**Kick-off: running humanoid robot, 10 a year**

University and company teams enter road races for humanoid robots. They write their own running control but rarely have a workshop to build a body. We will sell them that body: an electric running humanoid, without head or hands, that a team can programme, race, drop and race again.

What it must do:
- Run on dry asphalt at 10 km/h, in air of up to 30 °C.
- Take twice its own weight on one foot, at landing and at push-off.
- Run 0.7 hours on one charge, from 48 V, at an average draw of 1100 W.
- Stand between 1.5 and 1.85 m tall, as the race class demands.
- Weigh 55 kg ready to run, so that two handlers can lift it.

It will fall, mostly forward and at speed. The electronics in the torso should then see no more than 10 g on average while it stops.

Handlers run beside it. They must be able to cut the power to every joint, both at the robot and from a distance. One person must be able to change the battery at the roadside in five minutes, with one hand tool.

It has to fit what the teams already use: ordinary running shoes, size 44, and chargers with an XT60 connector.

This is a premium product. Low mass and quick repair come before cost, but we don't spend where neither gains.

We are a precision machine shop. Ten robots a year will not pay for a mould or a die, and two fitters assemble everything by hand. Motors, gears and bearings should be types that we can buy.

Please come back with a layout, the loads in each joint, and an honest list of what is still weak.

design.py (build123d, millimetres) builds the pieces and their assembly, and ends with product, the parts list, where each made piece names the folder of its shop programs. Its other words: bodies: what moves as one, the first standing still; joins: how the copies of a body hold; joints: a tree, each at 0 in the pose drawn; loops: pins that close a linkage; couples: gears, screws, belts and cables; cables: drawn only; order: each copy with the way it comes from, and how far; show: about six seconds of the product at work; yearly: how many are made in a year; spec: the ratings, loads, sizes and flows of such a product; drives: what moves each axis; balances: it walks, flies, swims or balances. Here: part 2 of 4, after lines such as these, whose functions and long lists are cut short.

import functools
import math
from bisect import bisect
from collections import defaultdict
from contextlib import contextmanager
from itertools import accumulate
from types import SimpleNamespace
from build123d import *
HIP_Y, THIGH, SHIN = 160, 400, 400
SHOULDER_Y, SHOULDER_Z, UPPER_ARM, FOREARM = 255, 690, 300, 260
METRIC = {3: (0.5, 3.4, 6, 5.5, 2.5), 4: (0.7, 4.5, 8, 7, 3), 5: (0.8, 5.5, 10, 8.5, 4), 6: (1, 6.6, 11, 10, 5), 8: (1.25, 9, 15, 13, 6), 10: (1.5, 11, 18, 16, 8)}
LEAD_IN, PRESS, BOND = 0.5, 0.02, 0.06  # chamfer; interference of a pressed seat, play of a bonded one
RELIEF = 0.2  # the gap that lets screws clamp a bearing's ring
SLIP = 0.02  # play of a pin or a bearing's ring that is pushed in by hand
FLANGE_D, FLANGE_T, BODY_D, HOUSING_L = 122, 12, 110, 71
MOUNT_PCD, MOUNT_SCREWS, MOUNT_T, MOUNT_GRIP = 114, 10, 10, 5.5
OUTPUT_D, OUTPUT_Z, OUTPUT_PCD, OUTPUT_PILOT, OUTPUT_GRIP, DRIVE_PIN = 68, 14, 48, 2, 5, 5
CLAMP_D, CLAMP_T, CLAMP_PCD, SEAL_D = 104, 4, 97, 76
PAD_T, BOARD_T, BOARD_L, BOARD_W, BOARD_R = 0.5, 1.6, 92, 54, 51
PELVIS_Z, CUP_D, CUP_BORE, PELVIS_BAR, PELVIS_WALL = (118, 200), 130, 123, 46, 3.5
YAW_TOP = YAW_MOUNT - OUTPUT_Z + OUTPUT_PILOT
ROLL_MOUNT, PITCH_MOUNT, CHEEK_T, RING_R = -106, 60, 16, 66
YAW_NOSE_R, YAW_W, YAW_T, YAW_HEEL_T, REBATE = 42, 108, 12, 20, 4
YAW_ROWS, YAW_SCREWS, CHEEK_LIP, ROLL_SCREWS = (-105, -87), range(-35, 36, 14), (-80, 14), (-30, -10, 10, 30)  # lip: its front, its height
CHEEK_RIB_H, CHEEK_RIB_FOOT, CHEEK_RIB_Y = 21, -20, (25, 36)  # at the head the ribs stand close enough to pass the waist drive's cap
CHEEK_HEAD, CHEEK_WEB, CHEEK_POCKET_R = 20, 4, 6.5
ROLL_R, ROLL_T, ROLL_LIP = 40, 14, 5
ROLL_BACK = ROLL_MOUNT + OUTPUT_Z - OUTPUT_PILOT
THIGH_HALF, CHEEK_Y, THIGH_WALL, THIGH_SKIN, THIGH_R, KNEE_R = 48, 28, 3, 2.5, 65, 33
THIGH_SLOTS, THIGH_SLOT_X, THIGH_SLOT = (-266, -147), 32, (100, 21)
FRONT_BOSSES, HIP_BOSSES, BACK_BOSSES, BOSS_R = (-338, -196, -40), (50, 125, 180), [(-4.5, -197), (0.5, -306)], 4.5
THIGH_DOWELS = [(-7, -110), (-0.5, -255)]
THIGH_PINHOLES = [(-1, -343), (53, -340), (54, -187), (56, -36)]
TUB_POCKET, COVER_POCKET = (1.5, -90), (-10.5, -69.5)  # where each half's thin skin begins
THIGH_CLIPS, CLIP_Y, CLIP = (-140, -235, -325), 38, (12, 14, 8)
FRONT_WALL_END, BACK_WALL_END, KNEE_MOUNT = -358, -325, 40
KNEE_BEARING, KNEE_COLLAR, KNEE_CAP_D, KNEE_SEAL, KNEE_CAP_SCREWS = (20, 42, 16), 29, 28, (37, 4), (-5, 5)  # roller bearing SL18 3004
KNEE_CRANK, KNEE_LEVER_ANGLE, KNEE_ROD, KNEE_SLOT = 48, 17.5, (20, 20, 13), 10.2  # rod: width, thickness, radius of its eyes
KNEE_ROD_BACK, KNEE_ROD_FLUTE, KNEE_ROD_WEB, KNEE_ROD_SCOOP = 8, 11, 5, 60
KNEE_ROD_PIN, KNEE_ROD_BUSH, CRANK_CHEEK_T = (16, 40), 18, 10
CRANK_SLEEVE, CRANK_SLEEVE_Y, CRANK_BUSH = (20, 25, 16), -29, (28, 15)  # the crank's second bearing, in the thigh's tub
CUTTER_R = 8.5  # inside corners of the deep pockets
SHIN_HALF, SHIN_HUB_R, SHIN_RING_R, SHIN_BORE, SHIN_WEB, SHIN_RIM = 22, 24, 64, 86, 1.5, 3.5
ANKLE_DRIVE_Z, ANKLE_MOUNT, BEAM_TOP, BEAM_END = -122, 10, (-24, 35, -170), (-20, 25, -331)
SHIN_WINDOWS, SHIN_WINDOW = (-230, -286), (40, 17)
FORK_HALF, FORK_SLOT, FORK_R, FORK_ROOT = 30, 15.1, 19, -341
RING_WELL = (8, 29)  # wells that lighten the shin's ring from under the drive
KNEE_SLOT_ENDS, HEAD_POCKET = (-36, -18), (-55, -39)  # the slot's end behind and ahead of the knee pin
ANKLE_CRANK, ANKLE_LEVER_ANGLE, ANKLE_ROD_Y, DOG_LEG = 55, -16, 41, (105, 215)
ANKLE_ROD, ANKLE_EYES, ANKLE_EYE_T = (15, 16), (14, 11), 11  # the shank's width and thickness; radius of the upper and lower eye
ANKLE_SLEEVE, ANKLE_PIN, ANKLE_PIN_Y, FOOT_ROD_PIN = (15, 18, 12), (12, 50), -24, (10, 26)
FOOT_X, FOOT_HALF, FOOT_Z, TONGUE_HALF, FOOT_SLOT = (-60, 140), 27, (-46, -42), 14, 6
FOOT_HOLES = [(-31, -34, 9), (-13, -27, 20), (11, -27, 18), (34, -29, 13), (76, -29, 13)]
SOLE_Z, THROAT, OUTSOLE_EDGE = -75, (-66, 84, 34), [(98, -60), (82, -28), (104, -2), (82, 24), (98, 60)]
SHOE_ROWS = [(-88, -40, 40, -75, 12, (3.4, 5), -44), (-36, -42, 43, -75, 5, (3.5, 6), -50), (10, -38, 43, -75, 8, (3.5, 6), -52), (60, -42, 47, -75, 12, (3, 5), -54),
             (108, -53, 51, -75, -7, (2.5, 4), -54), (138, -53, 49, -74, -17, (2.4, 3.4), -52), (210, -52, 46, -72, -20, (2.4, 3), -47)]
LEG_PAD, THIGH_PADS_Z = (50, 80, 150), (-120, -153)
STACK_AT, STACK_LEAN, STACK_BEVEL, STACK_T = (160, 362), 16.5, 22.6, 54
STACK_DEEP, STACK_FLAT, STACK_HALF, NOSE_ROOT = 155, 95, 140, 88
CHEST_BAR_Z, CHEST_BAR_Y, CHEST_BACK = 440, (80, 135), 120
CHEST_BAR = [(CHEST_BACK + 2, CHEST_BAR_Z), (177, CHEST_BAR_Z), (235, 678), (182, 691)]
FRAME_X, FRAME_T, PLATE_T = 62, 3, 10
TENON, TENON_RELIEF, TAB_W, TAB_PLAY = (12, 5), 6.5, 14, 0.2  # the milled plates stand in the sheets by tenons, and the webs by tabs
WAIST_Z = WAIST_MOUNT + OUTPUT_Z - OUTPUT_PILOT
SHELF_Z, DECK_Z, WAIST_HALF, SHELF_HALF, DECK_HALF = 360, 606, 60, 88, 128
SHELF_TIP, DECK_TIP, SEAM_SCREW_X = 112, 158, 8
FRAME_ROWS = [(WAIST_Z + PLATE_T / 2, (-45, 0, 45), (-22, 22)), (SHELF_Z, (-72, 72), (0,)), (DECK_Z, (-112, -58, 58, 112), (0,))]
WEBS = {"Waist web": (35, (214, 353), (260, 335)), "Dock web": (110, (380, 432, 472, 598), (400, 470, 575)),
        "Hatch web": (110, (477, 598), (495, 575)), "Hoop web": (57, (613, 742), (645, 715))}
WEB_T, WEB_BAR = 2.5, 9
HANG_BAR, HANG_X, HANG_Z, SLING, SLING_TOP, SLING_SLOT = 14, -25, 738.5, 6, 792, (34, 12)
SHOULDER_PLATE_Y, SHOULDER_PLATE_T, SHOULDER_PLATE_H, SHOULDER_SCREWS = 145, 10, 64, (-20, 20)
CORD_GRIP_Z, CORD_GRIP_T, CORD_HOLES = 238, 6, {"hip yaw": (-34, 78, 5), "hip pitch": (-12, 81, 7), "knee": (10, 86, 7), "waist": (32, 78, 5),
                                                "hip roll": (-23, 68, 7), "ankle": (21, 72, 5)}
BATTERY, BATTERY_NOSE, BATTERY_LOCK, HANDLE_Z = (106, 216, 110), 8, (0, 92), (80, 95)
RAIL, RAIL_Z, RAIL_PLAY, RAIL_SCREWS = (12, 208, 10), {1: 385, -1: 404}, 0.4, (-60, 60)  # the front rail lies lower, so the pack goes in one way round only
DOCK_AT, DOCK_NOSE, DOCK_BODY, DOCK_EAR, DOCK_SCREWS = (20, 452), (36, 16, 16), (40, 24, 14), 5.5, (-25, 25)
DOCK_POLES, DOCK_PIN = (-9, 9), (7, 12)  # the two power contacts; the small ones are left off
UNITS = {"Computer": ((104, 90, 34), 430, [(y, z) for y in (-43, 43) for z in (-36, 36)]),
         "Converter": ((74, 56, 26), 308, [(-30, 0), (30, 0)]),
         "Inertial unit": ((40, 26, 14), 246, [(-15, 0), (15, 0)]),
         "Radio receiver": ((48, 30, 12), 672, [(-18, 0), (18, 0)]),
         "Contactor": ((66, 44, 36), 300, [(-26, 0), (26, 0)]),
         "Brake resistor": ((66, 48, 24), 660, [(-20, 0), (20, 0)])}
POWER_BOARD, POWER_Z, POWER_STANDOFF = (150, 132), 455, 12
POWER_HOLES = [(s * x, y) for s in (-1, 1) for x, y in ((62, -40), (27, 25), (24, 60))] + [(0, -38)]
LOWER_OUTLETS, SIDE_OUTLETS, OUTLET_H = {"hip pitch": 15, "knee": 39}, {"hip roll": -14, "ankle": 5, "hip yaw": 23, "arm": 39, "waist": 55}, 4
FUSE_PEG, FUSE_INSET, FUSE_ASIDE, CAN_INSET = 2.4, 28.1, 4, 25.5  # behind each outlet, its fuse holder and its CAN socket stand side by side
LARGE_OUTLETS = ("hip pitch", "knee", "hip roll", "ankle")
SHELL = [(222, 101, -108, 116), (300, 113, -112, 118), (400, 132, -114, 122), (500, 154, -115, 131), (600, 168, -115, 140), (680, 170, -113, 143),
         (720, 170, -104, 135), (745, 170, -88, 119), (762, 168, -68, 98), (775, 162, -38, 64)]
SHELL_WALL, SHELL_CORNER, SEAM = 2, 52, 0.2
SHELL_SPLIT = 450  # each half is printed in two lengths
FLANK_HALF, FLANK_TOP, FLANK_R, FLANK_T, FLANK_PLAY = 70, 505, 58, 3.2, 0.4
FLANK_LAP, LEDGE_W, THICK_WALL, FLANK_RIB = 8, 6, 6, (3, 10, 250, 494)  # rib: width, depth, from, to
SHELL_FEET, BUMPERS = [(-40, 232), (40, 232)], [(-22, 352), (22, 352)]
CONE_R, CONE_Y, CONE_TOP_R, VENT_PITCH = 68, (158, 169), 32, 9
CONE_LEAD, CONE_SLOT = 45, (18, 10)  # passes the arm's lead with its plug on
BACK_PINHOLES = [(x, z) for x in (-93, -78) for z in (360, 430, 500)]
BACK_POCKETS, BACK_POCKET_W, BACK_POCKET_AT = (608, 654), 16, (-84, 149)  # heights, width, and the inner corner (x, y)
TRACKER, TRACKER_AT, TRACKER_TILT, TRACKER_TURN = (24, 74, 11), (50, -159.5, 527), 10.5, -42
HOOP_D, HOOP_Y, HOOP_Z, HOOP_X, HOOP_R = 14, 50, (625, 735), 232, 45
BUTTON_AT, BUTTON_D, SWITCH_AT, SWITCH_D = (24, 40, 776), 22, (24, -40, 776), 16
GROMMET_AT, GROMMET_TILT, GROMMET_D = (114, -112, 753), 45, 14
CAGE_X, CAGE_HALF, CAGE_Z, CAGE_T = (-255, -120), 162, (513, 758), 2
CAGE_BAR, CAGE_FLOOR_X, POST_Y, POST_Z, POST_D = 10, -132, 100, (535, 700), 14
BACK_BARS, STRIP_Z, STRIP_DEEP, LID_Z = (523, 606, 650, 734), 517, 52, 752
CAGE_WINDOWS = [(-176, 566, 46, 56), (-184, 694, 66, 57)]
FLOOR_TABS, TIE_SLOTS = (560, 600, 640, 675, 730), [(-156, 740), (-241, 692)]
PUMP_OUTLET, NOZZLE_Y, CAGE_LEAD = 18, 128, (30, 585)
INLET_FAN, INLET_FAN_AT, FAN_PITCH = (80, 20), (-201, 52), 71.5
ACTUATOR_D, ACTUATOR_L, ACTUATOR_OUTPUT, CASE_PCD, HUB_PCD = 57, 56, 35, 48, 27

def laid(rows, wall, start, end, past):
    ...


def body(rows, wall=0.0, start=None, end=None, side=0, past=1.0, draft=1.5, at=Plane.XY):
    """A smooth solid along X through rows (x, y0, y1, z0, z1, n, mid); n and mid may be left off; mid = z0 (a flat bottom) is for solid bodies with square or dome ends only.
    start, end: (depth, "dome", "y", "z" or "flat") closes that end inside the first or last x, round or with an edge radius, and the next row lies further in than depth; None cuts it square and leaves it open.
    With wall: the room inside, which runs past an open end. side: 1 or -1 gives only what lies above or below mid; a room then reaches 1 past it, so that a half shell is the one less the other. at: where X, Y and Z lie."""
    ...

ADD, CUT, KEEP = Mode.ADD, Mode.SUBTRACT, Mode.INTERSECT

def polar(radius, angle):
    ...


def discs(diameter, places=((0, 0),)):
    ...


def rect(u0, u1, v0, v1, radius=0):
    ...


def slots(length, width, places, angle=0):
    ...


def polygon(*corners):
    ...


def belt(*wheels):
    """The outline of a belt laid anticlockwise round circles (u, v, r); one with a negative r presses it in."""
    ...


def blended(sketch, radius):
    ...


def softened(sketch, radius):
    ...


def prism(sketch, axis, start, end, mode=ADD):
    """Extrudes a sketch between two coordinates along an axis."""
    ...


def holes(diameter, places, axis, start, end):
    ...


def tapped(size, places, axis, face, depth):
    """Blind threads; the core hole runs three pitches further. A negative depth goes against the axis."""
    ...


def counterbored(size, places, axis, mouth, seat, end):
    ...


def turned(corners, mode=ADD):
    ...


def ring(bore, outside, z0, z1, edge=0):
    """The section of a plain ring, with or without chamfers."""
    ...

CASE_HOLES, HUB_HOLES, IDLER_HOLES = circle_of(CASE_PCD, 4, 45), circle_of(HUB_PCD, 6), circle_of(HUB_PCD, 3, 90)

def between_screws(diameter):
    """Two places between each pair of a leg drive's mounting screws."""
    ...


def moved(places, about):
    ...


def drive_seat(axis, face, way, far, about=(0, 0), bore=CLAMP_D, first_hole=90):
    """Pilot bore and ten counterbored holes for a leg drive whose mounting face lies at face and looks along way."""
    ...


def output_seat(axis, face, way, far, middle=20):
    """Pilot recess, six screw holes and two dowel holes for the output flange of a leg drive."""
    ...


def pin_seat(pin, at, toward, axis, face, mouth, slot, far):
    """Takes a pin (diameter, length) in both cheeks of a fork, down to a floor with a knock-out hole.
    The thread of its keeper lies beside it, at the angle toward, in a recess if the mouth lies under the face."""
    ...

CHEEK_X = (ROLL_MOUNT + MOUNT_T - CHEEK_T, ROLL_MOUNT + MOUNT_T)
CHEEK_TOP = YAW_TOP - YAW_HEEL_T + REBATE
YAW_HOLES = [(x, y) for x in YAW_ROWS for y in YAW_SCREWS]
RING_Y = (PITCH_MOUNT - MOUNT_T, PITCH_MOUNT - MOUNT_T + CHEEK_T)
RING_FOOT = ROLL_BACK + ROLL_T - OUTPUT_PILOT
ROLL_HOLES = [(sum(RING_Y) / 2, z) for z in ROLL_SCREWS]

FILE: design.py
def make_yaw_plate():
    """Hangs on the yaw drive and reaches back to the cheek of the roll drive."""
    corner, heel = 8, YAW_TOP - YAW_HEEL_T
    outline = belt((0, 0, YAW_NOSE_R), (-72, YAW_W / 2 - 16, 24), (CHEEK_X[0] + corner, YAW_W / 2 - corner, corner), (CHEEK_X[0] + corner, corner - YAW_W / 2, corner), (-72, 16 - YAW_W / 2, 24))
    with BuildPart() as plate:
        prism(outline, "Z", heel, YAW_TOP)
        prism(rect(-46, 60, -80, 80), "Z", heel, YAW_TOP - YAW_T, CUT)
        prism(rect(-120, CHEEK_LIP[0], -80, 80), "Z", heel, CHEEK_TOP, CUT)
        for y0, y1 in ((-50, -20), (-15, 15), (20, 50)):
            prism(rect(CHEEK_LIP[0] + 4, -53, y0, y1, 6.5), "Z", heel, YAW_TOP - 4, CUT)
        output_seat("Z", YAW_TOP - OUTPUT_PILOT, -1, YAW_TOP - YAW_T)
        counterbored(6, YAW_HOLES, "Z", YAW_TOP, CHEEK_TOP + 8, CHEEK_TOP)
    return plate.part


def make_yaw_cheek():
    """Two ribs carry the pitch moment down the sides of the ring, so that the roll drive's screws share it. A lip widens the head for a second row of screws."""
    half, corner, back, (inner, outer) = YAW_W / 2 - 8, 2, ROLL_MOUNT - CHEEK_RIB_H, CHEEK_RIB_Y
    arch = belt((0, 0, RING_R), (outer - corner, CHEEK_TOP - corner, corner), (corner - outer, CHEEK_TOP - corner, corner))
    bay = polygon((FLANGE_D / 2, 0), (inner, CHEEK_TOP), (-inner, CHEEK_TOP), (-FLANGE_D / 2, 0))
    pocket = softened((bay & rect(-80, 80, 0, CHEEK_TOP - CHEEK_HEAD)) - discs(2 * RING_R), CHEEK_POCKET_R)
    with BuildPart() as cheek:
        prism(blended(arch + rect(-half, half, 0, CHEEK_TOP), 20), "X", *CHEEK_X)
        prism(arch - bay, "X", back, CHEEK_X[0])
        prism(rect(-80, 80, -80, CHEEK_RIB_FOOT), "X", back, ROLL_MOUNT, CUT)
        prism(pocket, "X", CHEEK_X[0], CHEEK_X[1] - CHEEK_WEB, CUT)
        holes(CUP_BORE, [(0, 0)], "X", back, ROLL_MOUNT)
        drive_seat("X", ROLL_MOUNT, 1, CHEEK_X[1], first_hole=0)
        prism(rect(-half, half, CHEEK_TOP - CHEEK_LIP[1], CHEEK_TOP), "X", CHEEK_X[1], CHEEK_LIP[0])
        tapped(6, [(YAW_ROWS[0], y) for y in YAW_SCREWS], "Z", CHEEK_TOP, -14)
        holes(6, [(YAW_ROWS[1], y) for y in YAW_SCREWS], "Z", CHEEK_TOP, CHEEK_TOP - CHEEK_LIP[1])
    return cheek.part


def make_roll_plate():
    """Sits on the roll drive and reaches inward, along +y; the ring of the pitch drive is keyed in its groove."""
    front = ROLL_BACK + ROLL_T
    with BuildPart() as plate:
        prism(discs(2 * ROLL_R) + rect(0, RING_Y[1] + ROLL_LIP, -ROLL_R, ROLL_R), "X", ROLL_BACK, front)
        prism(rect(RING_Y[0], RING_Y[1] + 0.05, -ROLL_R, ROLL_R), "X", RING_FOOT, front, CUT)
        output_seat("X", ROLL_BACK + OUTPUT_PILOT, 1, front)
        counterbored(6, ROLL_HOLES, "X", ROLL_BACK, ROLL_BACK + 6.5, RING_FOOT)
    return plate.part


def make_pitch_ring():
    with BuildPart() as piece:
        prism(blended(discs(2 * RING_R) + rect(RING_FOOT, 0, -ROLL_R, ROLL_R), 20), "Y", *RING_Y)
        holes(CUP_BORE, [(0, 0)], "Y", PITCH_MOUNT, RING_Y[1])
        drive_seat("Y", PITCH_MOUNT, -1, RING_Y[0])
        tapped(6, ROLL_HOLES, "X", RING_FOOT, 12)
    return piece.part


# Thigh: a deep tub on the inner side, closed by a cover that carries the knee drive

THIGH_WHEELS = [(0, 0, THIGH_R), (-44, -85, -30), (-33, -335, -30), (0, -THIGH, KNEE_R), (THIGH_R - 35, -352, 35)]
OUTER_BOSSES = [(THIGH_R + 0.5, z) for z in FRONT_BOSSES] + [polar(THIGH_R + 1, angle) for angle in HIP_BOSSES]
THIGH_SCREWS = OUTER_BOSSES + BACK_BOSSES
KNEE = (0, -THIGH)
LEVER_PIN = polar(KNEE_CRANK, 90 - KNEE_LEVER_ANGLE)
LEVER_INWARD = 270 - KNEE_LEVER_ANGLE
BUSH_FLOOR = CRANK_SLEEVE_Y - CRANK_SLEEVE[2]


@functools.cache
def thigh_outline():
    return blended(belt(*THIGH_WHEELS) + discs(2 * BOSS_R, OUTER_BOSSES), CUTTER_R)


def thigh_room(end, start=None):
    """The inside of the thigh, down to the height end: from the hip's disc, or from start, its upper back corner."""
    front, bosses = THIGH_R - THIGH_WALL - CUTTER_R, discs(2 * BOSS_R + 1, BACK_BOSSES + THIGH_DOWELS)
    top = [(x, start[1] - CUTTER_R, CUTTER_R) for x in (front, start[0] + CUTTER_R)] if start else [(x, z, r - THIGH_WALL) for x, z, r in THIGH_WHEELS[:2]]
    return softened(belt(*top, (TUB_POCKET[0] + CUTTER_R, end + CUTTER_R, CUTTER_R), (front, end + CUTTER_R, CUTTER_R)) - bosses, CUTTER_R)


def thigh_side(way, room):
    """What both halves share: a hollow side plate with two slots, and the cheek with the knee bearing."""
    face, cheek, seat = way * THIGH_HALF, way * CHEEK_Y, way * (CHEEK_Y + KNEE_BEARING[2])
    prism(thigh_outline(), "Y", cheek, face)
    prism(room, "Y", cheek, way * (THIGH_HALF - THIGH_SKIN), CUT)
    prism(slots(*THIGH_SLOT, [(THIGH_SLOT_X, z) for z in THIGH_SLOTS], 90), "Y", cheek, face, CUT)
    holes(KNEE_BEARING[1] - PRESS, [KNEE], "Y", cheek, seat)
    holes(KNEE_SEAL[0], [KNEE], "Y", seat, face)
    holes(3.4, [(x, 26 - THIGH) for x in (-8, 8)], "Y", way * (THIGH_HALF - 6), face)


@functools.cache
def make_left_thigh_tub():
    flange = OUTPUT_PILOT - THIGH_HALF
    walls = thigh_outline() - thigh_room(FRONT_WALL_END - 20) - rect(-100, 100, -500, FRONT_WALL_END) - rect(-100, 30, -500, BACK_WALL_END)
    with BuildPart() as tub:
        thigh_side(-1, thigh_room(FRONT_WALL_END, TUB_POCKET))
        prism(walls, "Y", -CHEEK_Y, CHEEK_Y)
        # The floor is as thick as the screws' grip from wall to wall, since the whole leg hangs on it
        prism(thigh_room(FRONT_WALL_END), "Y", -CHEEK_Y, flange + OUTPUT_GRIP, CUT)
        prism(discs(35), "Y", -THIGH_HALF, BUSH_FLOOR + CRANK_BUSH[1])
        holes(CRANK_BUSH[0], [(0, 0)], "Y", BUSH_FLOOR, 0)
        output_seat("Y", flange, 1, flange + OUTPUT_GRIP, middle=CRANK_SLEEVE[1] + 1)
        holes(2.5, THIGH_PINHOLES, "Y", -THIGH_HALF, flange + OUTPUT_GRIP)
        tapped(4, THIGH_SCREWS, "Y", CHEEK_Y, -12)
        holes(5 - PRESS, THIGH_DOWELS, "Y", CHEEK_Y, CHEEK_Y - 9)
    return tub.part


@functools.cache
def make_left_thigh_cover():
    with BuildPart() as cover:
        thigh_side(1, thigh_room(FRONT_WALL_END, COVER_POCKET))
        prism(thigh_room(FRONT_WALL_END), "Y", CHEEK_Y, KNEE_MOUNT - MOUNT_T, CUT)
        holes(CUP_BORE, [(0, 0)], "Y", KNEE_MOUNT, THIGH_HALF)
        drive_seat("Y", KNEE_MOUNT, -1, KNEE_MOUNT - MOUNT_T)
        holes(METRIC[4][1], THIGH_SCREWS, "Y", CHEEK_Y, THIGH_HALF)
        holes(5, THIGH_DOWELS, "Y", CHEEK_Y, CHEEK_Y + 9)
    return cover.part


def make_right_thigh_tub():
    with BuildPart() as tub:
        add(make_left_thigh_tub())
        mirror(about=Plane.XZ, mode=Mode.REPLACE)
    return tub.part


def make_right_thigh_cover():
    with BuildPart() as cover:
        add(make_left_thigh_cover())
        mirror(about=Plane.XZ, mode=Mode.REPLACE)
    return cover.part


CRANK_FACE = KNEE_MOUNT - OUTPUT_Z
CRANK_SLOT = (CRANK_FACE - KNEE_SLOT, CRANK_FACE + KNEE_SLOT)
KNEE_CRANK_T, CRANK_STUD_Z = CRANK_SLOT[1] + CRANK_CHEEK_T, CRANK_FACE - CRANK_SLEEVE_Y
ANKLE_CRANK_T = ANKLE_ROD_Y - FOOT_SLOT - OUTPUT_Z + ANKLE_MOUNT
KNEE_PIN_HALF = CHEEK_Y + KNEE_BEARING[2]
KNEE_CAP_T, KNEE_CAP_SPIGOT = THIGH_HALF - KNEE_PIN_HALF, 2.5
KNEE_PIN_END = KNEE_PIN_HALF - KNEE_CAP_SPIGOT - RELIEF
KNEE_PIN_SECTION = [(0, -KNEE_PIN_END), (KNEE_BEARING[0], -KNEE_PIN_END, 0.8), (KNEE_BEARING[0], SHIN_HALF), (KNEE_COLLAR, SHIN_HALF), (KNEE_COLLAR, CHEEK_Y, LEAD_IN),
                    (KNEE_BEARING[0], CHEEK_Y), (KNEE_BEARING[0], KNEE_PIN_END, 0.8), (0, KNEE_PIN_END)]
KNEE_CAP_SECTION = [(0, -KNEE_CAP_SPIGOT), (KNEE_BEARING[0] - 0.1, -KNEE_CAP_SPIGOT, 0.3), (KNEE_BEARING[0] - 0.1, 0), (KNEE_CAP_D, 0, LEAD_IN), (KNEE_CAP_D, KNEE_CAP_T, 1), (0, KNEE_CAP_T)]


@functools.cache
def make_left_knee_crank():
    """A fork round the rod, bridged behind it, with a stud that runs in the thigh's tub. z = 0 lies on the output flange, and x points forward when the leg is straight."""
    arm = belt((0, 0, 17), (*LEVER_PIN, KNEE_ROD[2]))
    with BuildPart() as crank:
        prism(blended(discs(OUTPUT_D + 6) + arm, CUTTER_R), "Z", -OUTPUT_PILOT, OUTPUT_GRIP)
        prism(blended(arm + (discs(64) & rect(-40, 4.5, -40, 40)), CUTTER_R), "Z", OUTPUT_GRIP, KNEE_CRANK_T)
        prism(rect(0, 40, -70, 70), "Z", *CRANK_SLOT, CUT)
        prism(discs(CRANK_SLEEVE[1] + 5), "Z", KNEE_CRANK_T, CRANK_STUD_Z)
        prism(discs(CRANK_SLEEVE[0] - 2 * SLIP), "Z", CRANK_STUD_Z, CRANK_STUD_Z + CRANK_SLEEVE[2])
        output_seat("Z", 0, 1, KNEE_CRANK_T, middle=9)
        holes(26, [(0, 0)], "Z", 0, CRANK_SLOT[0] - 4)
        pin_seat(KNEE_ROD_PIN, LEVER_PIN, LEVER_INWARD, "Z", KNEE_CRANK_T, KNEE_CRANK_T, CRANK_SLOT[1], -OUTPUT_PILOT)
    return crank.part


def make_right_knee_crank():
    with BuildPart() as crank:
        add(make_left_knee_crank())
        mirror(about=Plane.XZ, mode=Mode.REPLACE)
    return crank.part


def make_knee_rod():
    """A straight I-beam, left solid where a scoop clears the knee pin of the folded leg."""
    width, thick, eye = KNEE_ROD
    eyes, middle = [(0, 0), (0, -THIGH)], width / 2 - KNEE_ROD_BACK
    scoop = (KNEE_BEARING[0] / 2 + 0.7 - LEVER_PIN[0] - KNEE_ROD_SCOOP, LEVER_PIN[1] - THIGH)
    top, bottom = -2 * eye, scoop[1] + 28
    with BuildPart() as rod:
        prism(blended(discs(2 * eye, eyes) + rect(-KNEE_ROD_BACK, width - KNEE_ROD_BACK, -THIGH, 0), 12), "Y", -thick / 2, thick / 2)
        holes(2 * KNEE_ROD_SCOOP, [scoop], "Y", -thick / 2, thick / 2)
        for way in (-1, 1):
            prism(slots(top - bottom, KNEE_ROD_FLUTE, [(middle, (top + bottom) / 2)], 90), "Y", way * KNEE_ROD_WEB / 2, way * thick / 2, CUT)
        holes(KNEE_ROD_BUSH, eyes, "Y", -thick / 2, thick / 2)
    return rod.part


def make_cable_clip():
    """z = 0 is its bonded face; the cable runs along x."""
    length, wide, high = CLIP
    with BuildPart() as clip:
        prism(rect(-length / 2, length / 2, -wide / 2, wide / 2, 2), "Z", 0, 1.5)
        prism(rect(-4, 4, 0, high, 1), "X", -length / 2, length / 2)
        prism(discs(5, [(0, high / 2)]) + rect(-1.8, 1.8, high / 2, high), "X", -length / 2, length / 2, CUT)
    return clip.part


def make_knee_pin():
    with BuildPart() as pin:
        turned(KNEE_PIN_SECTION)
        for end in (-1, 1):
            tapped(4, [(x, 0) for x in KNEE_CAP_SCREWS], "Z", end * KNEE_PIN_END, -end * 11)
    return pin.part


def make_knee_cap():
    with BuildPart() as cap:
        turned(KNEE_CAP_SECTION)
        counterbored(4, [(x, 0) for x in KNEE_CAP_SCREWS], "Z", KNEE_CAP_T, 0, -KNEE_CAP_SPIGOT)
    return cap.part


# Shin and foot

FOOT_PIN = polar(ANKLE_CRANK, ANKLE_LEVER_ANGLE)
ANKLE, ANKLE_DRIVE = (0, -SHIN), (0, ANKLE_DRIVE_Z)
ANKLE_ROD_L = SHIN + ANKLE_DRIVE_Z
RING_WELLS = between_screws(MOUNT_PCD)


@functools.cache
def make_left_shin():
    (back0, front0, z0), (back1, front1, z1) = BEAM_TOP, BEAM_END
    head = belt((*LEVER_PIN, 14), (0, 0, SHIN_HUB_R), (0, ANKLE_DRIVE_Z + 20, 40))
    beam = polygon((back0, z0), (back1, z1), (front1, z1), (front0, z0))
    fork = polygon((back1, z1), (-FORK_R, -SHIN), (FORK_R, -SHIN), (front1, z1)) + discs(2 * FORK_R, [ANKLE])
    rim, pocket_top = SHIN_RIM, ANKLE_DRIVE_Z - SHIN_RING_R - 10
    pocket = softened(polygon((back0 + rim, z0), (back1 + rim, z1), (front1 - rim, z1), (front0 - rim, z0)) & rect(-50, 50, z1 + 7, pocket_top), 6.5)
    with BuildPart() as shin:
        prism(blended(head + discs(2 * SHIN_RING_R, [ANKLE_DRIVE]) + beam, 20), "Y", -SHIN_HALF, SHIN_HALF)
        prism(fork, "Y", -FORK_HALF, FORK_HALF)
        prism(discs(KNEE_COLLAR), "Y", -CHEEK_Y, 0)
        for way in (-1, 1):
            prism(pocket, "Y", way * SHIN_WEB, way * SHIN_HALF, CUT)
            prism(rect(-25, 25, *HEAD_POCKET, 6.5), "Y", way * 2 * SHIN_WEB, way * SHIN_HALF, CUT)
        prism(slots(*SHIN_WINDOW, [(3, z) for z in SHIN_WINDOWS], 90), "Y", -SHIN_WEB, SHIN_WEB, CUT)
        # Knee: slot for the rod, pin bore, and the lever's pin
        for end, x in zip(KNEE_SLOT_ENDS, (-50, 50)):
            prism(rect(-KNEE_SLOT, KNEE_SLOT, end, 100, 6.5), "X", 0, x, CUT)
        holes(KNEE_BEARING[0] - 2 * PRESS, [(0, 0)], "Y", -CHEEK_Y, CHEEK_Y)
        pin_seat(KNEE_ROD_PIN, LEVER_PIN, LEVER_INWARD, "Y", -SHIN_HALF, -KNEE_ROD_PIN[1] / 2, -KNEE_SLOT, SHIN_HALF)
        # Ankle drive
        holes(CUP_BORE, [ANKLE_DRIVE], "Y", ANKLE_MOUNT, SHIN_HALF)
        drive_seat("Y", ANKLE_MOUNT, -1, -SHIN_HALF, ANKLE_DRIVE, SHIN_BORE)
        holes(CLAMP_D - 2, [ANKLE_DRIVE], "Y", 0, 4 - SHIN_HALF)
        holes(RING_WELL[0], moved(RING_WELLS, ANKLE_DRIVE), "Y", ANKLE_MOUNT, ANKLE_MOUNT - RING_WELL[1])
        holes(3, moved(RING_WELLS[:MOUNT_SCREWS:2], ANKLE_DRIVE), "Y", ANKLE_MOUNT, -SHIN_HALF)
        # Ankle fork
        prism(rect(-FORK_SLOT, FORK_SLOT, -SHIN - 40, FORK_ROOT, 6.5), "X", -50, 50, CUT)
        pin_seat(ANKLE_PIN, ANKLE, 90, "Y", -FORK_HALF, ANKLE_PIN_Y, -FORK_SLOT, FORK_HALF)
    return shin.part


def make_right_shin():
    with BuildPart() as shin:
        add(make_left_shin())
        mirror(about=Plane.XZ, mode=Mode.REPLACE)
    return shin.part


def make_diamond_pin():
    """A dowel whose free end has a sliding fit and is relieved toward the other one, so that their distance may differ."""
    with BuildPart() as pin:
        turned(ring(0, 5, 0, 16, 0.5))
        prism(discs(6) - (polygon((3.2, 0), (0, 2), (-3.2, 0), (0, -2)) & discs(4.97)), "Z", 9, 16, CUT)
    return pin.part


def make_ankle_crank():
    """In one piece with the stud that carries the rod on a hardened sleeve; z = 0 lies on the output flange."""
    arm_t, arm = 12, blended(discs(64) + belt((10, 0, 18), (ANKLE_CRANK, 0, 12)), 12)
    stud_end = ANKLE_CRANK_T + ANKLE_SLEEVE[2] - RELIEF
    with BuildPart() as crank:
        prism(discs(OUTPUT_D + 6), "Z", -OUTPUT_PILOT, 10)
        prism(arm & discs(OUTPUT_D + 6), "Z", 10, ANKLE_CRANK_T - arm_t)
        prism(arm, "Z", ANKLE_CRANK_T - arm_t, ANKLE_CRANK_T)
        output_seat("Z", 0, 1, ANKLE_CRANK_T, middle=11)
        holes(32, [(0, 0)], "Z", 0, ANKLE_CRANK_T - 4)
        prism(discs(ANKLE_SLEEVE[0] - SLIP, [(ANKLE_CRANK, 0)]), "Z", ANKLE_CRANK_T, stud_end)
        tapped(6, [(ANKLE_CRANK, 0)], "Z", stud_end, -16)
    return crank.part


def make_ankle_rod():
    """From the crank, at y = -41, with a dog-leg to the middle of the foot; it is thickest at the bends."""
    (width, thick), (upper, lower), end = ANKLE_ROD, ANKLE_EYES, -ANKLE_ROD_L
    line = [(-ANKLE_ROD_Y, 20, ANKLE_EYE_T), (-ANKLE_ROD_Y, -30, ANKLE_EYE_T), (-ANKLE_ROD_Y, -DOG_LEG[0], thick), (0, -DOG_LEG[1], thick), (0, end + 30, ANKLE_EYE_T), (0, end - 20, ANKLE_EYE_T)]
    edge_on = polygon(*[(y - t / 2, z) for y, z, t in line], *[(y + t / 2, z) for y, z, t in line[::-1]])
    with BuildPart() as rod:
        prism(blended(discs(2 * upper) + rect(-width / 2, width / 2, end, 0) + discs(2 * lower, [(0, end)]), 12), "Y", -ANKLE_ROD_Y - thick, thick)
        prism(blended(edge_on, 30), "X", -upper - 1, upper + 1, KEEP)
        holes(ANKLE_SLEEVE[1] + 2, [(0, 0)], "Y", -ANKLE_ROD_Y - thick, thick)
        holes(FOOT_ROD_PIN[0] + 2, [(0, end)], "Y", -thick, thick)
    return rod.part


def make_foot():
    """Sole plate, a keel from heel to toe, and the clevis of the ankle rod."""
    (heel, toe), (bottom, top) = FOOT_X, FOOT_Z
    keel = belt((0, 0, 15), (heel + 14, top - 8, 8), (toe - 12, top - 6, 8), (*FOOT_PIN, 12)) & rect(heel, toe, top, 50)
    keel = blended(keel + rect(heel + 2, toe - 2, bottom, top), CUTTER_R)
    with BuildPart() as foot:
        prism(rect(heel, toe, -FOOT_HALF, FOOT_HALF, 20), "Z", bottom, top)
        prism(keel, "Y", -TONGUE_HALF, TONGUE_HALF)
        prism(slots(toe, 2 * FOOT_SLOT, [(toe / 2 + 22, 0)]), "Z", top + 4, 20, CUT)
        holes(14, [(0, 0)], "Y", -TONGUE_HALF, TONGUE_HALF)
        for x, z, diameter in FOOT_HOLES:
            holes(diameter, [(x, z)], "Y", -TONGUE_HALF, TONGUE_HALF)
        pin_seat(FOOT_ROD_PIN, FOOT_PIN, 180 + ANKLE_LEVER_ANGLE, "Y", -TONGUE_HALF, -TONGUE_HALF, -FOOT_SLOT, TONGUE_HALF)
    return foot.part


def heel_tread():
    return softened(polygon((-80, -12), (-69, -29), (-45, -37), (24, -30), (24, -18), (-22, 0), (24, 20), (24, 34), (-45, 37), (-69, 29), (-80, 12)), 5)

@functools.cache
def make_left_shoe():
    back, front, half = THROAT
    with BuildPart() as shoe:
        add(body(SHOE_ROWS, start=(30, "dome"), end=(62, "dome"), draft=0))
        prism(softened(polygon((front - 2, -14), (front + 8, -20), (front + 54, 36), (front + 47, 42)), 3), "Y", -26, 26)
        prism(rect(back, front, -half, half, 22), "Z", FOOT_Z[0], 60, CUT)
        prism(rect(0, FOOT_X[1] + 1, -FOOT_HALF - 1, FOOT_HALF + 1, 20), "Z", FOOT_Z[0], FOOT_Z[1] + 0.5, CUT)
        prism(polygon((front - 4, FOOT_Z[0]), (FOOT_X[1], FOOT_Z[0]), (FOOT_X[1], FOOT_Z[1] + 1), (front - 4, -13)), "Y", -TONGUE_HALF - 1, TONGUE_HALF + 1, CUT)
        prism(polygon((-100, -60), *OUTSOLE_EDGE, (-100, 60)), "Z", SOLE_Z - 5, SOLE_Z + 4, CUT)
    return shoe.part


def make_right_shoe():
    with BuildPart() as shoe:
        add(make_left_shoe())
        mirror(about=Plane.XZ, mode=Mode.REPLACE)
    return shoe.part


def make_heel_tread():
    with BuildPart() as tread:
        prism(heel_tread(), "Z", SOLE_Z, SOLE_Z + 4)
    return tread.part


def make_leg_pad():
    with BuildPart() as pad:
        Box(*LEG_PAD, align=(Align.MIN, Align.CENTER, Align.CENTER))
    return pad.part


# Torso frame

TAB_X, BATTERY_Z = FRAME_X + FRAME_T - RELIEF, SHELF_Z + PLATE_T / 2


def tenons(places, axis, face, other):
    """Tenons on both edges of a milled plate, flush with one face; reliefs beside them let the edges seat."""
    half, tip = TENON[0] / 2, face + math.copysign(TENON[1], other - face)
    for way in (-1, 1):
        for v in places:
            prism(rect(way * FRAME_X, way * TAB_X, v - half, v + half), axis, face, tip)
            holes(TENON_RELIEF, [(way * FRAME_X, v + side * (half + TENON_RELIEF / 2)) for side in (-1, 1)], axis, face, other)


def level_plate(outline, z, rows, tenon_places):
    """A plate between the two frame plates, with their screws in its edges."""
    prism(outline, "Z", z - PLATE_T / 2, z + PLATE_T / 2)
    tenons(tenon_places, "Z", z + PLATE_T / 2, z - PLATE_T / 2)
    for way in (-1, 1):
        tapped(5, [(y, z) for y in rows], "X", way * FRAME_X, -way * 11)


def seam_tongues(half, tip, z):
    """Tongues that reach out to the seam of the shell and take its screws."""
    return blended(rect(-FRAME_X, FRAME_X, -half, half) + rect(-16, 16, -tip, tip), 6.5), [(x, z) for x in (-SEAM_SCREW_X, SEAM_SCREW_X)]


def make_waist_plate():
    with BuildPart() as plate:
        level_plate(rect(-FRAME_X, FRAME_X, -WAIST_HALF, WAIST_HALF, 6), *FRAME_ROWS[0])
        output_seat("Z", WAIST_Z + OUTPUT_PILOT, 1, WAIST_Z + PLATE_T, middle=28)
        for y in (-1, 1):
            prism(rect(-42, 42, y * 39, y * 55, 6.5), "Z", WAIST_Z, WAIST_Z + PLATE_T, CUT)
    return plate.part


def make_battery_shelf():
    outline, screws = seam_tongues(SHELF_HALF, SHELF_TIP, SHELF_Z)
    bottom, top = SHELF_Z - PLATE_T / 2, SHELF_Z + PLATE_T / 2
    with BuildPart() as shelf:
        level_plate(outline, *FRAME_ROWS[1])
        prism(rect(-52, 52, -52, 52, 12), "Z", bottom, top, CUT)
        for way in (-1, 1):
            prism(rect(-44, 44, way * 58, way * 80, 6.5), "Z", bottom, top, CUT)
            tapped(4, screws, "Y", way * SHELF_TIP, -way * 9)
        holes(METRIC[6][1] + 1, [BATTERY_LOCK], "Z", bottom, top)
    return shelf.part


def make_deck():
    outline, screws = seam_tongues(DECK_HALF, DECK_TIP, DECK_Z)
    bottom, top = DECK_Z - PLATE_T / 2, DECK_Z + PLATE_T / 2
    with BuildPart() as deck:
        level_plate(outline, *FRAME_ROWS[2])
        for way in (-1, 1):
            bosses = [rect(end * 44, end * FRAME_X, way * 52, way * 64) for end in (-1, 1)]
            prism(softened(rect(-54, 54, way * 4, way * 100) - bosses, 6.5), "Z", bottom, top, CUT)
            prism(rect(-44, 44, way * 106, way * 122, 6.5), "Z", bottom, top, CUT)
            tapped(4, screws, "Y", way * DECK_TIP, -way * 9)
    return deck.part


def make_shoulder_plate():
    """y = 0 lies on the back of the shoulder's pitch actuator."""
    with BuildPart() as plate:
        prism(rect(-FRAME_X, FRAME_X, -SHOULDER_PLATE_H / 2, SHOULDER_PLATE_H / 2, 3), "Y", -SHOULDER_PLATE_T, 0)
        counterbored(3, CASE_HOLES, "Y", -SHOULDER_PLATE_T, -5, 0)
        tenons((0,), "Y", -SHOULDER_PLATE_T, 0)
        holes(24, [(x, 0) for x in (-38, 0, 38)], "Y", -SHOULDER_PLATE_T, 0)
        for way in (-1, 1):
            tapped(5, [(-SHOULDER_PLATE_T / 2, z) for z in SHOULDER_SCREWS], "X", way * FRAME_X, -way * 11)
    return plate.part


def make_hang_bar():
    with BuildPart() as bar:
        turned(ring(0, HANG_BAR, -FRAME_X, FRAME_X, LEAD_IN))
        for way in (-1, 1):
            tapped(5, [(0, 0)], "Z", way * FRAME_X, -way * 11)
    return bar.part


FRAME_SCREWS = [(0, HANG_Z)] + [(y, z) for z, row, _ in FRAME_ROWS for y in row] + [(way * (SHOULDER_PLATE_Y - SHOULDER_PLATE_T / 2), SHOULDER_Z + z) for way in (-1, 1) for z in SHOULDER_SCREWS]
POSTS = [(way * POST_Y, z) for way in (-1, 1) for z in POST_Z]
HOOP_ENDS = [(way * HOOP_Y, z) for way in (-1, 1) for z in HOOP_Z]
BACK_UNITS = ("Computer", "Converter", "Inertial unit", "Radio receiver")


def mortise(y0, y1, z0, z1):
    """A pair of slots in a frame plate, or one on its middle."""
    for way in (-1, 1) if y0 > 0 else (1,):
        prism(rect(way * (y0 - TAB_PLAY / 2), way * (y1 + TAB_PLAY / 2), z0 - TAB_PLAY / 2, z1 + TAB_PLAY / 2), "Z", 0, FRAME_T, CUT)


def frame_plate(rail_z, windows):
    """What front and back plate share; x and y of the sheet are y and z of the torso. A window (y0, y1, z0, z1) beside the middle has a twin."""
    half = [(WAIST_HALF, WAIST_Z), (WAIST_HALF + 4, 280), (SHELF_HALF, SHELF_Z - 10), (DECK_HALF - 9, SHELF_Z + 26), (DECK_HALF - 7, DECK_Z - 10), (SHOULDER_PLATE_Y + 2, SHOULDER_Z - 35),
            (SHOULDER_PLATE_Y + 2, SHOULDER_Z + 32), (HOOP_Y + 15, 745)]
    prism(softened(polygon(*half, *[(-y, z) for y, z in half[::-1]]), 5), "Z", 0, FRAME_T)
    for y0, y1, z0, z1 in windows:
        for way in (-1, 1) if y0 > 0 else (1,):
            prism(rect(way * y0, way * y1, z0, z1, 8), "Z", 0, FRAME_T, CUT)
    for z, _, row in FRAME_ROWS:
        mortise(row[-1] - TENON[0] / 2, row[-1] + TENON[0] / 2, z + PLATE_T / 2 - TENON[1], z + PLATE_T / 2)
    inner = SHOULDER_PLATE_Y - SHOULDER_PLATE_T
    mortise(inner, inner + TENON[1], SHOULDER_Z - TENON[0] / 2, SHOULDER_Z + TENON[0] / 2)
    for y, z in sorted({(y, z) for y, _, tabs in WEBS.values() for z in tabs}):
        mortise(y, y + WEB_T, z - TAB_W / 2, z + TAB_W / 2)
    holes(METRIC[5][1], FRAME_SCREWS, "Z", 0, FRAME_T)
    holes(METRIC[4][1], [(y, rail_z) for y in RAIL_SCREWS], "Z", 0, FRAME_T)
    holes(4, SHELL_FEET, "Z", 0, FRAME_T)


DOCK_HOLES = [(DOCK_AT[0] + x, DOCK_AT[1]) for x in DOCK_SCREWS]


def make_web(name):
    """Each bay but the dock's is cut out to a cross; x and y of the sheet are x and z of the torso."""
    _, levels, tabs = WEBS[name]
    edge, inside = FRAME_X - TAB_PLAY / 2, FRAME_X - WEB_BAR
    with BuildPart() as web:
        prism(rect(-edge, edge, levels[0], levels[-1], 2), "Z", 0, WEB_T)
        for z in tabs:
            prism(rect(-TAB_X, TAB_X, z - TAB_W / 2, z + TAB_W / 2), "Z", 0, WEB_T)
        for low, high in zip(levels, levels[1:]):
            if low < DOCK_AT[1] < high:
                (x, z), (wide, tall, _) = DOCK_AT, DOCK_NOSE
                prism(rect(x - wide / 2 - 0.5, x + wide / 2 + 0.5, z - tall / 2 - 0.5, z + tall / 2 + 0.5, 1), "Z", 0, WEB_T, CUT)
                holes(3, DOCK_HOLES, "Z", 0, WEB_T)
            else:
                slope = math.degrees(math.atan2(high - low - 2 * WEB_BAR, 2 * inside))
                cross = [slots(200, WEB_BAR, [(0, (low + high) / 2)], way * slope) for way in (-1, 1)]
                prism(softened(rect(-inside, inside, low + WEB_BAR, high - WEB_BAR) - cross, 3), "Z", 0, WEB_T, CUT)
    return web.part


def unit_holes(name):
    return moved(UNITS[name][2], (0, UNITS[name][1]))


def make_back_frame_plate():
    with BuildPart() as plate:
        frame_plate(RAIL_Z[-1], [(-24, 24, 264, 346), (-34, 34, 376, 488), (54, 100, 412, 488), (6, 88, 500, 592), (-36, 36, 620, 660), (-36, 36, 686, 732), (68, 122, 620, 684)])
        holes(METRIC[5][1], POSTS, "Z", 0, FRAME_T)
        holes(METRIC[4][1], [hole for name in BACK_UNITS for hole in unit_holes(name)], "Z", 0, FRAME_T)
        holes(12, HOOP_ENDS, "Z", 0, FRAME_T)
    return plate.part


def make_front_frame_plate():
    with BuildPart() as plate:
        frame_plate(RAIL_Z[1], [(-26, 26, 226, 284), (-50, 50, 374, 408), (-52, 52, 426, 472), (70, 100, 398, 512), (6, 100, 524, 592), (-36, 36, 690, 732), (68, 124, 620, 712)])
        holes(METRIC[6][1], HOOP_ENDS, "Z", 0, FRAME_T)
        holes(METRIC[4][1], unit_holes("Contactor") + unit_holes("Brake resistor"), "Z", 0, FRAME_T)
        holes(METRIC[3][1], moved(POWER_HOLES, (0, POWER_Z)), "Z", 0, FRAME_T)
    return plate.part


def make_cord_grip():
    """Each cable is pushed in through a slit, with its plugs on."""
    with BuildPart() as grip:
        prism(softened(polygon((-FRAME_X, 46), (FRAME_X, 46), (FRAME_X, 64), (40, 95), (-40, 95), (-FRAME_X, 64)), 2), "Z", 0, CORD_GRIP_T)
        for x, y, diameter in CORD_HOLES.values():
            holes(diameter, [(x, y)], "Z", 0, CORD_GRIP_T)
            prism(rect(x - 0.75, x + 0.75, y, 100), "Z", 0, CORD_GRIP_T, CUT)
    return grip.part


def make_battery():
    """The pack has a bevelled nose with its contacts and two stop pads, a flared groove for each rail, and a handle."""
    (x, y), top, (wide, tall, deep) = (size / 2 for size in BATTERY[:2]), BATTERY[2], DOCK_NOSE
    dock, plug_z = -WEBS["Dock web"][0], DOCK_AT[1] - BATTERY_Z
    with BuildPart() as battery:
        prism(rect(-x, x, 0, top, 10), "Y", -y, y)
        chamfer(battery.faces().sort_by(Axis.Y)[0].edges(), BATTERY_NOSE)
        prism(discs(12, [(side * 36, plug_z - 20) for side in (-1, 1)]), "Y", -y, dock)
        prism(rect(DOCK_AT[0] - wide / 2 - 0.5, DOCK_AT[0] + wide / 2 + 0.5, plug_z - tall / 2 - 0.5, plug_z + tall / 2 + 0.5, 2), "Y", -y, dock - WEB_T + deep + 1, CUT)
        holes(DOCK_PIN[0], [(DOCK_AT[0] + pole, plug_z) for pole in DOCK_POLES], "Y", -y, dock - WEB_T + deep + DOCK_PIN[1] + 1)
        for way, level in RAIL_Z.items():
            z, half = level - BATTERY_Z, RAIL[2] / 2 + RAIL_PLAY
            edge = [(-y, half + 8), (30 - y, half), (y, half)]
            prism(polygon(*[(v, z - h) for v, h in edge], *[(v, z + h) for v, h in edge[::-1]]), "X", way * (FRAME_X - RAIL[0] - RAIL_PLAY), way * x, CUT)
        prism((rect(-42, 42, y - 10, y + 20, 8) - rect(-38, 38, y - 20, y + 16, 4)) & rect(-50, 50, y, y + 30), "Z", *HANDLE_Z)
        holes(6, [BATTERY_LOCK], "Z", 0, 9)
    return battery.part


def make_battery_rail():
    """x = 0 lies on the frame plate; the nose at +y is mitred."""
    thick, length, high = RAIL
    with BuildPart() as rail:
        prism(polygon((0, -length / 2), (thick, -length / 2), (thick, length / 2 - thick), (0, length / 2)), "Z", -high / 2, high / 2)
        holes(4, [(y, 0) for y in RAIL_SCREWS], "X", 0, thick)
    return rail.part


def make_battery_socket():
    """z = 0 lies on the outside of the dock web, through which its nose reaches."""
    (wide, tall, deep), (across, up, high) = DOCK_NOSE, DOCK_BODY
    with BuildPart() as socket:
        prism(rect(-wide / 2, wide / 2, -tall / 2, tall / 2, 3), "Z", 0, -deep)
        chamfer(socket.edges().group_by(Axis.Z)[0], 2)
        prism(discs(DOCK_PIN[0], [(x, 0) for x in DOCK_POLES]), "Z", -deep, -deep - DOCK_PIN[1])
        chamfer(socket.edges().group_by(Axis.Z)[0], 1.5)
        prism(rect(-across / 2, across / 2, -up / 2, up / 2, 2), "Z", 0, high)
        prism(slots(2 * DOCK_SCREWS[1] + 10, 10, [(0, 0)]), "Z", 0, DOCK_EAR)
        holes(METRIC[3][1], [(x, 0) for x in DOCK_SCREWS], "Z", 0, DOCK_EAR)
    return socket.part


def make_unit(name):
    """A bought box of electrics; z = 0 lies on the frame plate."""
    (across, up, deep), _, screws = UNITS[name]
    with BuildPart() as unit:
        prism(rect(-across / 2, across / 2, -up / 2, up / 2, 3), "Z", 0, deep)
        if deep > 20 and name in BACK_UNITS:
            prism(slots(up + 10, 4, [(8 * k, 0) for k in range(-3, 4)], 90), "Z", deep - 8, deep, CUT)
        holes(4, screws, "Z", 0, 10)
    return unit.part


def behind_outlet(name, s, inset, aside):
    """A place on the power board, from the middle of an outlet's mouth."""
    if name in LOWER_OUTLETS:
        return s * LOWER_OUTLETS[name] + aside, inset - POWER_BOARD[1] / 2
    return s * (POWER_BOARD[0] / 2 - inset), SIDE_OUTLETS[name] + s * aside


def make_power_board():
    large = [(name, s) for name in LARGE_OUTLETS for s in (-1, 1)] + [("waist", -1)]
    with BuildPart() as board:
        prism(rect(-POWER_BOARD[0] / 2, POWER_BOARD[0] / 2, -POWER_BOARD[1] / 2, POWER_BOARD[1] / 2), "Z", 0, BOARD_T)
        holes(3.2, POWER_HOLES, "Z", 0, BOARD_T)
        holes(FUSE_PEG, [behind_outlet(name, s, FUSE_INSET, FUSE_ASIDE) for name, s in large], "Z", 0, BOARD_T)
    return board.part


HOOP_FOOT = FRAME_X + FRAME_T


def make_crash_hoop():
    low, high = HOOP_Z
    with BuildPart() as hoop:
        with BuildLine(Plane.XZ) as path:
            FilletPolyline((HOOP_FOOT, low), (HOOP_X, low), (HOOP_X, high), (HOOP_FOOT, high), radius=HOOP_R)
        with BuildSketch(Plane.YZ.offset(HOOP_FOOT)):
            with Locations((0, low)):
                Circle(HOOP_D / 2)
        sweep(path=path.line)
        tapped(6, [(0, low), (0, high)], "X", HOOP_FOOT, 15)
    return hoop.part


# Shell

SHELL_ROWS = [(z, -half, half, back, chest) for z, half, back, chest in SHELL]
TRACKER_SEAT = Pos(*TRACKER_AT) * Rot(90 + TRACKER_TILT, 0, 0) * Rot(0, 0, -TRACKER_TURN)
GROMMET_SEAT = Pos(*GROMMET_AT) * Rot(0, GROMMET_TILT, 0)


def torso_section(z, half, deep, way, wall):
    """Half of the torso across z: flat flanks, a flat back or chest, and round corners. A room reaches 1 past the seam."""
    r, seam = min(SHELL_CORNER - wall, 0.7 * deep, 0.7 * half), -way * bool(wall)
    a, b, c, d = (Vector(way * x, y, z) for x, y in ((deep - r, -half), (deep, r - half), (deep, half - r), (deep - r, half)))
    start, end = Vector(seam, -half, z), Vector(seam, half, z)
    return Wire([Edge.make_line(start, a), Edge.make_tangent_arc(a, (way, 0, 0), b), Edge.make_line(b, c), Edge.make_tangent_arc(c, (0, 1, 0), d), Edge.make_line(d, end), Edge.make_line(end, start)])


@functools.cache
def torso_body(way, wall=0.0):
    """The front (1) or back (-1) half of the torso, or the room inside a wall."""
    rows = laid(SHELL_ROWS, wall, None, None, 1)
    if wall:  # the roof keeps its wall
        (*_, below, last), roof = rows, SHELL[-1][0] - wall
        share = (roof - below[0]) / (last[0] - below[0])
        rows[-1] = tuple(a + share * (b - a) for a, b in zip(below[:5], last[:5]))
    return Solid.make_loft([torso_section(z, half, chest if way > 0 else -back, way, wall) for z, _, half, back, chest, *_ in rows])


def flank(more=0):
    return rect(-FLANK_HALF - more, FLANK_HALF + more, 100, FLANK_TOP + more, FLANK_R + more)


def seam_boss(way, z):
    """A boss that lies on a tongue of the frame."""
    return rect(way * SEAM, way * 16, z - 8, z + 8)


def seam_screw(way, side, z, tip):
    counterbored(4, [(way * SEAM_SCREW_X, z)], "Y", side * 200, side * (tip + 4), side * tip)


def pillars(way, diameter, places, foot):
    """From a frame plate out into the shell's wall."""
    z = places[0][1]
    (z0, _, *low), (z1, _, *high) = next(rows for rows in zip(SHELL, SHELL[1:]) if rows[1][0] > z)
    skin = low[way > 0] + (high[way > 0] - low[way > 0]) * (z - z0) / (z1 - z0)
    prism(discs(diameter, places), "X", way * foot, skin - way * SHELL_WALL / 2)


def vents(inner, outer, below):
    """Places (x, z) of a staggered field of holes round the shoulder's axis."""
    grid = [((i + 0.5 * (k % 2)) * VENT_PITCH, (k + 0.5) * VENT_PITCH) for i in range(-16, 17) for k in range(-16, 17)]
    return [(x, z) for x, z in grid if inner < math.hypot(x, z) < outer and z < below]


def back_pockets(more=0):
    """Cuts the pockets behind the shoulders, or with more, the room for their walls."""
    (x, y), half = BACK_POCKET_AT, BACK_POCKET_W / 2 + more
    prism(Sketch() + [rect(side * (y - more), side * 200, z - half, z + half, 2 + more) for side in (-1, 1) for z in BACK_POCKETS], "X", -200, x + more, CUT)


@functools.cache
def shell_half(way):
    field = [(x, SHOULDER_Z + z) for x, z in vents(CONE_R + 7, 138, -42) if 17 < way * x < 70 and not (way > 0 and z < -125)]
    with BuildPart() as room:  # the wall stays thick round the flanks and at the joint of the two lengths
        add(torso_body(way, SHELL_WALL))
        prism(flank(FLANK_LAP) + rect(-200, 200, SHELL_SPLIT - 10, SHELL_SPLIT + 10), "Y", -200, 200, CUT)
        back_pockets(SHELL_WALL)
    with BuildPart() as core:
        add(torso_body(way, THICK_WALL))
        back_pockets(SHELL_WALL)
    with BuildPart() as recess:
        prism(flank(), "Y", -200, 200)
        add(torso_body(way, FLANK_T + RELIEF), mode=CUT)
    with BuildPart() as half:
        add(torso_body(way))
        prism(rect(-SEAM, SEAM, 0, 900) + flank(-LEDGE_W), "Y", -200, 200, CUT)
        for hollow in (core.part, room.part, recess.part):
            add(hollow, mode=CUT)
        holes(2 * CONE_R, [(0, SHOULDER_Z)], "Y", -200, 200)
        for side in (-1, 1):
            holes(2.5, field, "Y", side * 140, side * 180)
        for side in (-1, 1):
            prism(seam_boss(way, DECK_Z), "Y", side * DECK_TIP, side * 166.8)
            seam_screw(way, side, DECK_Z, DECK_TIP)
        pillars(way, 14, SHELL_FEET, HOOP_FOOT)
        counterbored(4, SHELL_FEET, "X", way * 200, way * (HOOP_FOOT + 4), way * HOOP_FOOT)
        if way < 0:
            holes(POST_D + 2, POSTS, "X", -200, 0)
            holes(14, [CAGE_LEAD], "X", -200, 0)
            prism(slots(*SLING_SLOT, [(HANG_X, 0)], 90), "Z", HANG_Z, SLING_TOP, CUT)
            holes(3, BACK_PINHOLES, "Y", -200, 200)
            back_pockets()
        else:
            pillars(way, 18, BUMPERS, HOOP_FOOT + 0.5)
            prism(slots(HOOP_Z[1] - HOOP_Z[0] + HOOP_D + 2, HOOP_D + 2, [(s * HOOP_Y, sum(HOOP_Z) / 2) for s in (-1, 1)], 90), "X", 0, 200, CUT)
            with Locations(TRACKER_SEAT):
                Box(TRACKER[0], TRACKER[1] - 10, 3.5, align=(Align.CENTER, Align.CENTER, Align.MAX))
            for seat, diameter in ((Pos(*BUTTON_AT), BUTTON_D), (Pos(*SWITCH_AT), SWITCH_D), (GROMMET_SEAT, GROMMET_D)):
                with Locations(seat):
                    Cylinder(diameter / 2 + 6, 6, align=(Align.CENTER, Align.CENTER, Align.MAX))
                    Cylinder(diameter / 2 + 0.15, 30, mode=CUT)
    return half.part


def make_shell(way, upper):
    with BuildPart() as shell:
        add(shell_half(way))
        split(bisect_by=Plane.XY.offset(SHELL_SPLIT), keep=Keep.TOP if upper else Keep.BOTTOM)
    return shell.part


@functools.cache
def make_left_flank_panel(way):
    """Half of a hatch: it lies flush on the ledge of the shell's flank, and comes off with one screw."""
    width, deep, low, high = FLANK_RIB
    rib = polygon((200, SHELL[0][0]), *[(half - deep, z) for z, half, *_ in SHELL[:4]], (200, SHELL[3][0])) & rect(0, 200, low, high)
    with BuildPart() as room:
        add(torso_body(way, FLANK_T))
        prism(seam_boss(way, SHELF_Z), "Y", SHELF_TIP, 200, CUT)
        prism(rib, "X", -way * 2, way * (SEAM + width), CUT)
    with BuildPart() as panel:
        add(torso_body(way))
        prism(flank(-FLANK_PLAY) & rect(way * SEAM, way * 100, SHELL[0][0] + 0.5, 600), "Y", 0, 200, KEEP)
        add(room.part, mode=CUT)
        seam_screw(way, 1, SHELF_Z, SHELF_TIP)
    return panel.part


def make_right_flank_panel(way):
    with BuildPart() as panel:
        add(make_left_flank_panel(way))
        mirror(about=Plane.XZ, mode=Mode.REPLACE)
    return panel.part


PITCH_FACE = SHOULDER_PLATE_Y + ACTUATOR_L


def make_shoulder_cone():
    """z is the distance from the torso's middle; -y points to the feet."""
    skirt, rim = CONE_Y
    outside, top = 2 * CONE_R - 1, PITCH_FACE + 2
    with BuildPart() as cone:
        turned([(outside - 5, skirt), (outside, skirt), (outside, rim), (2 * CONE_TOP_R + 10, top - 6), (2 * CONE_TOP_R, top - 6), (2 * CONE_TOP_R, top, 1), (ACTUATOR_OUTPUT + 2, top),
                (ACTUATOR_OUTPUT + 2, PITCH_FACE), (ACTUATOR_D + 1, PITCH_FACE), (ACTUATOR_D + 1, top - 8.5), (2 * CONE_TOP_R + 8, top - 8.5), (outside - 5, rim - 1)])
        holes(METRIC[3][1], CASE_HOLES, "Z", PITCH_FACE, top)
        holes(3, vents(41, CONE_R - 5, 0), "Z", skirt, top)
        prism(slots(*CONE_SLOT, [(0, CONE_LEAD)]), "Z", skirt, top, CUT)
    return cone.part


def make_tracker():
    with BuildPart() as tracker:
        prism(rect(-TRACKER[0] / 2, TRACKER[0] / 2, -TRACKER[1] / 2, TRACKER[1] / 2, 6), "Z", 0, TRACKER[2])
        fillet(tracker.edges().group_by(Axis.Z)[-1], 2.5)
        holes(9, [(0, 10 - TRACKER[1] / 2)], "Z", TRACKER[2] - 3, TRACKER[2])
    return tracker.part


def make_stop_button():
    with BuildPart() as button:
        turned([(0, -28), (BUTTON_D, -28), (BUTTON_D, 0), (29, 0), (29, 4), (20, 4), (20, 10), (32, 10), (32, 19, 4), (0, 19)])
    return button.part


def make_power_switch():
    with BuildPart() as switch:
        turned([(0, -22), (SWITCH_D, -22), (SWITCH_D, 0), (19, 0), (19, 1.5, 0.8), (12, 1.5), (12, 1), (0, 1)])
    return switch.part


def make_lead_grommet():
    with BuildPart() as grommet:
        turned([(8, -8), (GROMMET_D + 0.3, -8), (GROMMET_D + 0.3, 0), (24, 0), (24, 6), (16, 26), (8, 26)])
    return grommet.part


def make_charging_plug():
    with BuildPart() as plug:
        prism(polygon((-8, -4), (5, -4), (8, -1.5), (8, 1.5), (5, 4), (-8, 4)), "Z", 0, 30)
        holes(4.5, [(-3.6, 0), (3.6, 0)], "Z", 22, 30)
    return plug.part


def belly_outline():
    (x, z), lean = STACK_AT, math.tan(math.radians(STACK_LEAN))
    return [(CHEST_BACK, z), (x, z), (x + (CHEST_BAR_Z - z) * lean, CHEST_BAR_Z), (CHEST_BACK, CHEST_BAR_Z)]


def stack_outline(root):
    """A slab of the chest's stack, whose bevelled corners meet the road."""
    corner = STACK_DEEP - (STACK_HALF - STACK_FLAT) * math.tan(math.radians(STACK_BEVEL))
    half = [(root, STACK_HALF), (corner, STACK_HALF), (STACK_DEEP, STACK_FLAT)]
    return [(x, -y) for x, y in half] + half[::-1]


def make_belly_pad():
    with BuildPart() as pad:
        prism(polygon(*belly_outline()), "Y", -STACK_HALF, STACK_HALF)
    return pad.part


def make_chest_bar():
    half = (CHEST_BAR_Y[1] - CHEST_BAR_Y[0]) / 2
    with BuildPart() as bar:
        prism(polygon(*CHEST_BAR), "Y", -half, half)
    return bar.part


def make_chest_block(root=0):
    with BuildPart() as block:
        prism(polygon(*stack_outline(root)), "Z", 0, STACK_T)
    return block.part


def make_chest_nose():
    return make_chest_block(NOSE_ROOT)


# Cage with the cooling plant

CAGE_INSIDE = CAGE_HALF - CAGE_T
BAR_PLACES = [(CAGE_FLOOR_X + CAGE_BAR / 2, z) for z in POST_Z] + [(CAGE_X[0] + CAGE_BAR / 2, z) for z in BACK_BARS]
STRIP_TABS = (CAGE_X[1] - 13, CAGE_X[1] - STRIP_DEEP + 13)
LID_TABS = (CAGE_X[1] - 30, CAGE_X[1] - 95)
FLOOR_Z = (STRIP_Z + CAGE_T + 2, LID_Z - 2)
FAN_HOLES = [(x, y) for x in (FAN_PITCH / 2, -FAN_PITCH / 2) for y in (-FAN_PITCH / 2, FAN_PITCH / 2)]
FAN_SCREWS = moved(FAN_HOLES[:2], INLET_FAN_AT)


def make_cage_side():
    """x and y of the sheet are x and z of the torso."""
    tab = TAB_W / 2 + TAB_PLAY / 2
    with BuildPart() as side:
        prism(rect(*CAGE_X, *CAGE_Z, 2), "Z", 0, CAGE_T)
        for x, z, deep, high in CAGE_WINDOWS:
            prism(rect(x - deep / 2, x + deep / 2, z - high / 2, z + high / 2, 3), "Z", 0, CAGE_T, CUT)
        for low, high in zip(BACK_BARS, BACK_BARS[1:]):
            prism(rect(CAGE_X[0] - 5, CAGE_X[0] + 7, low + 10, high - 10, 2), "Z", 0, CAGE_T, CUT)
        for z in FLOOR_TABS:
            prism(rect(CAGE_FLOOR_X - CAGE_T - TAB_PLAY / 2, CAGE_FLOOR_X + TAB_PLAY / 2, z - tab, z + tab), "Z", 0, CAGE_T, CUT)
        for z, row in ((STRIP_Z, STRIP_TABS), (LID_Z, LID_TABS)):
            for x in row:
                prism(rect(x - tab, x + tab, z - TAB_PLAY / 2, z + CAGE_T + TAB_PLAY / 2), "Z", 0, CAGE_T, CUT)
        holes(METRIC[4][1], BAR_PLACES, "Z", 0, CAGE_T)
        prism(slots(14, 3, TIE_SLOTS, 90), "Z", 0, CAGE_T, CUT)
    return side.part
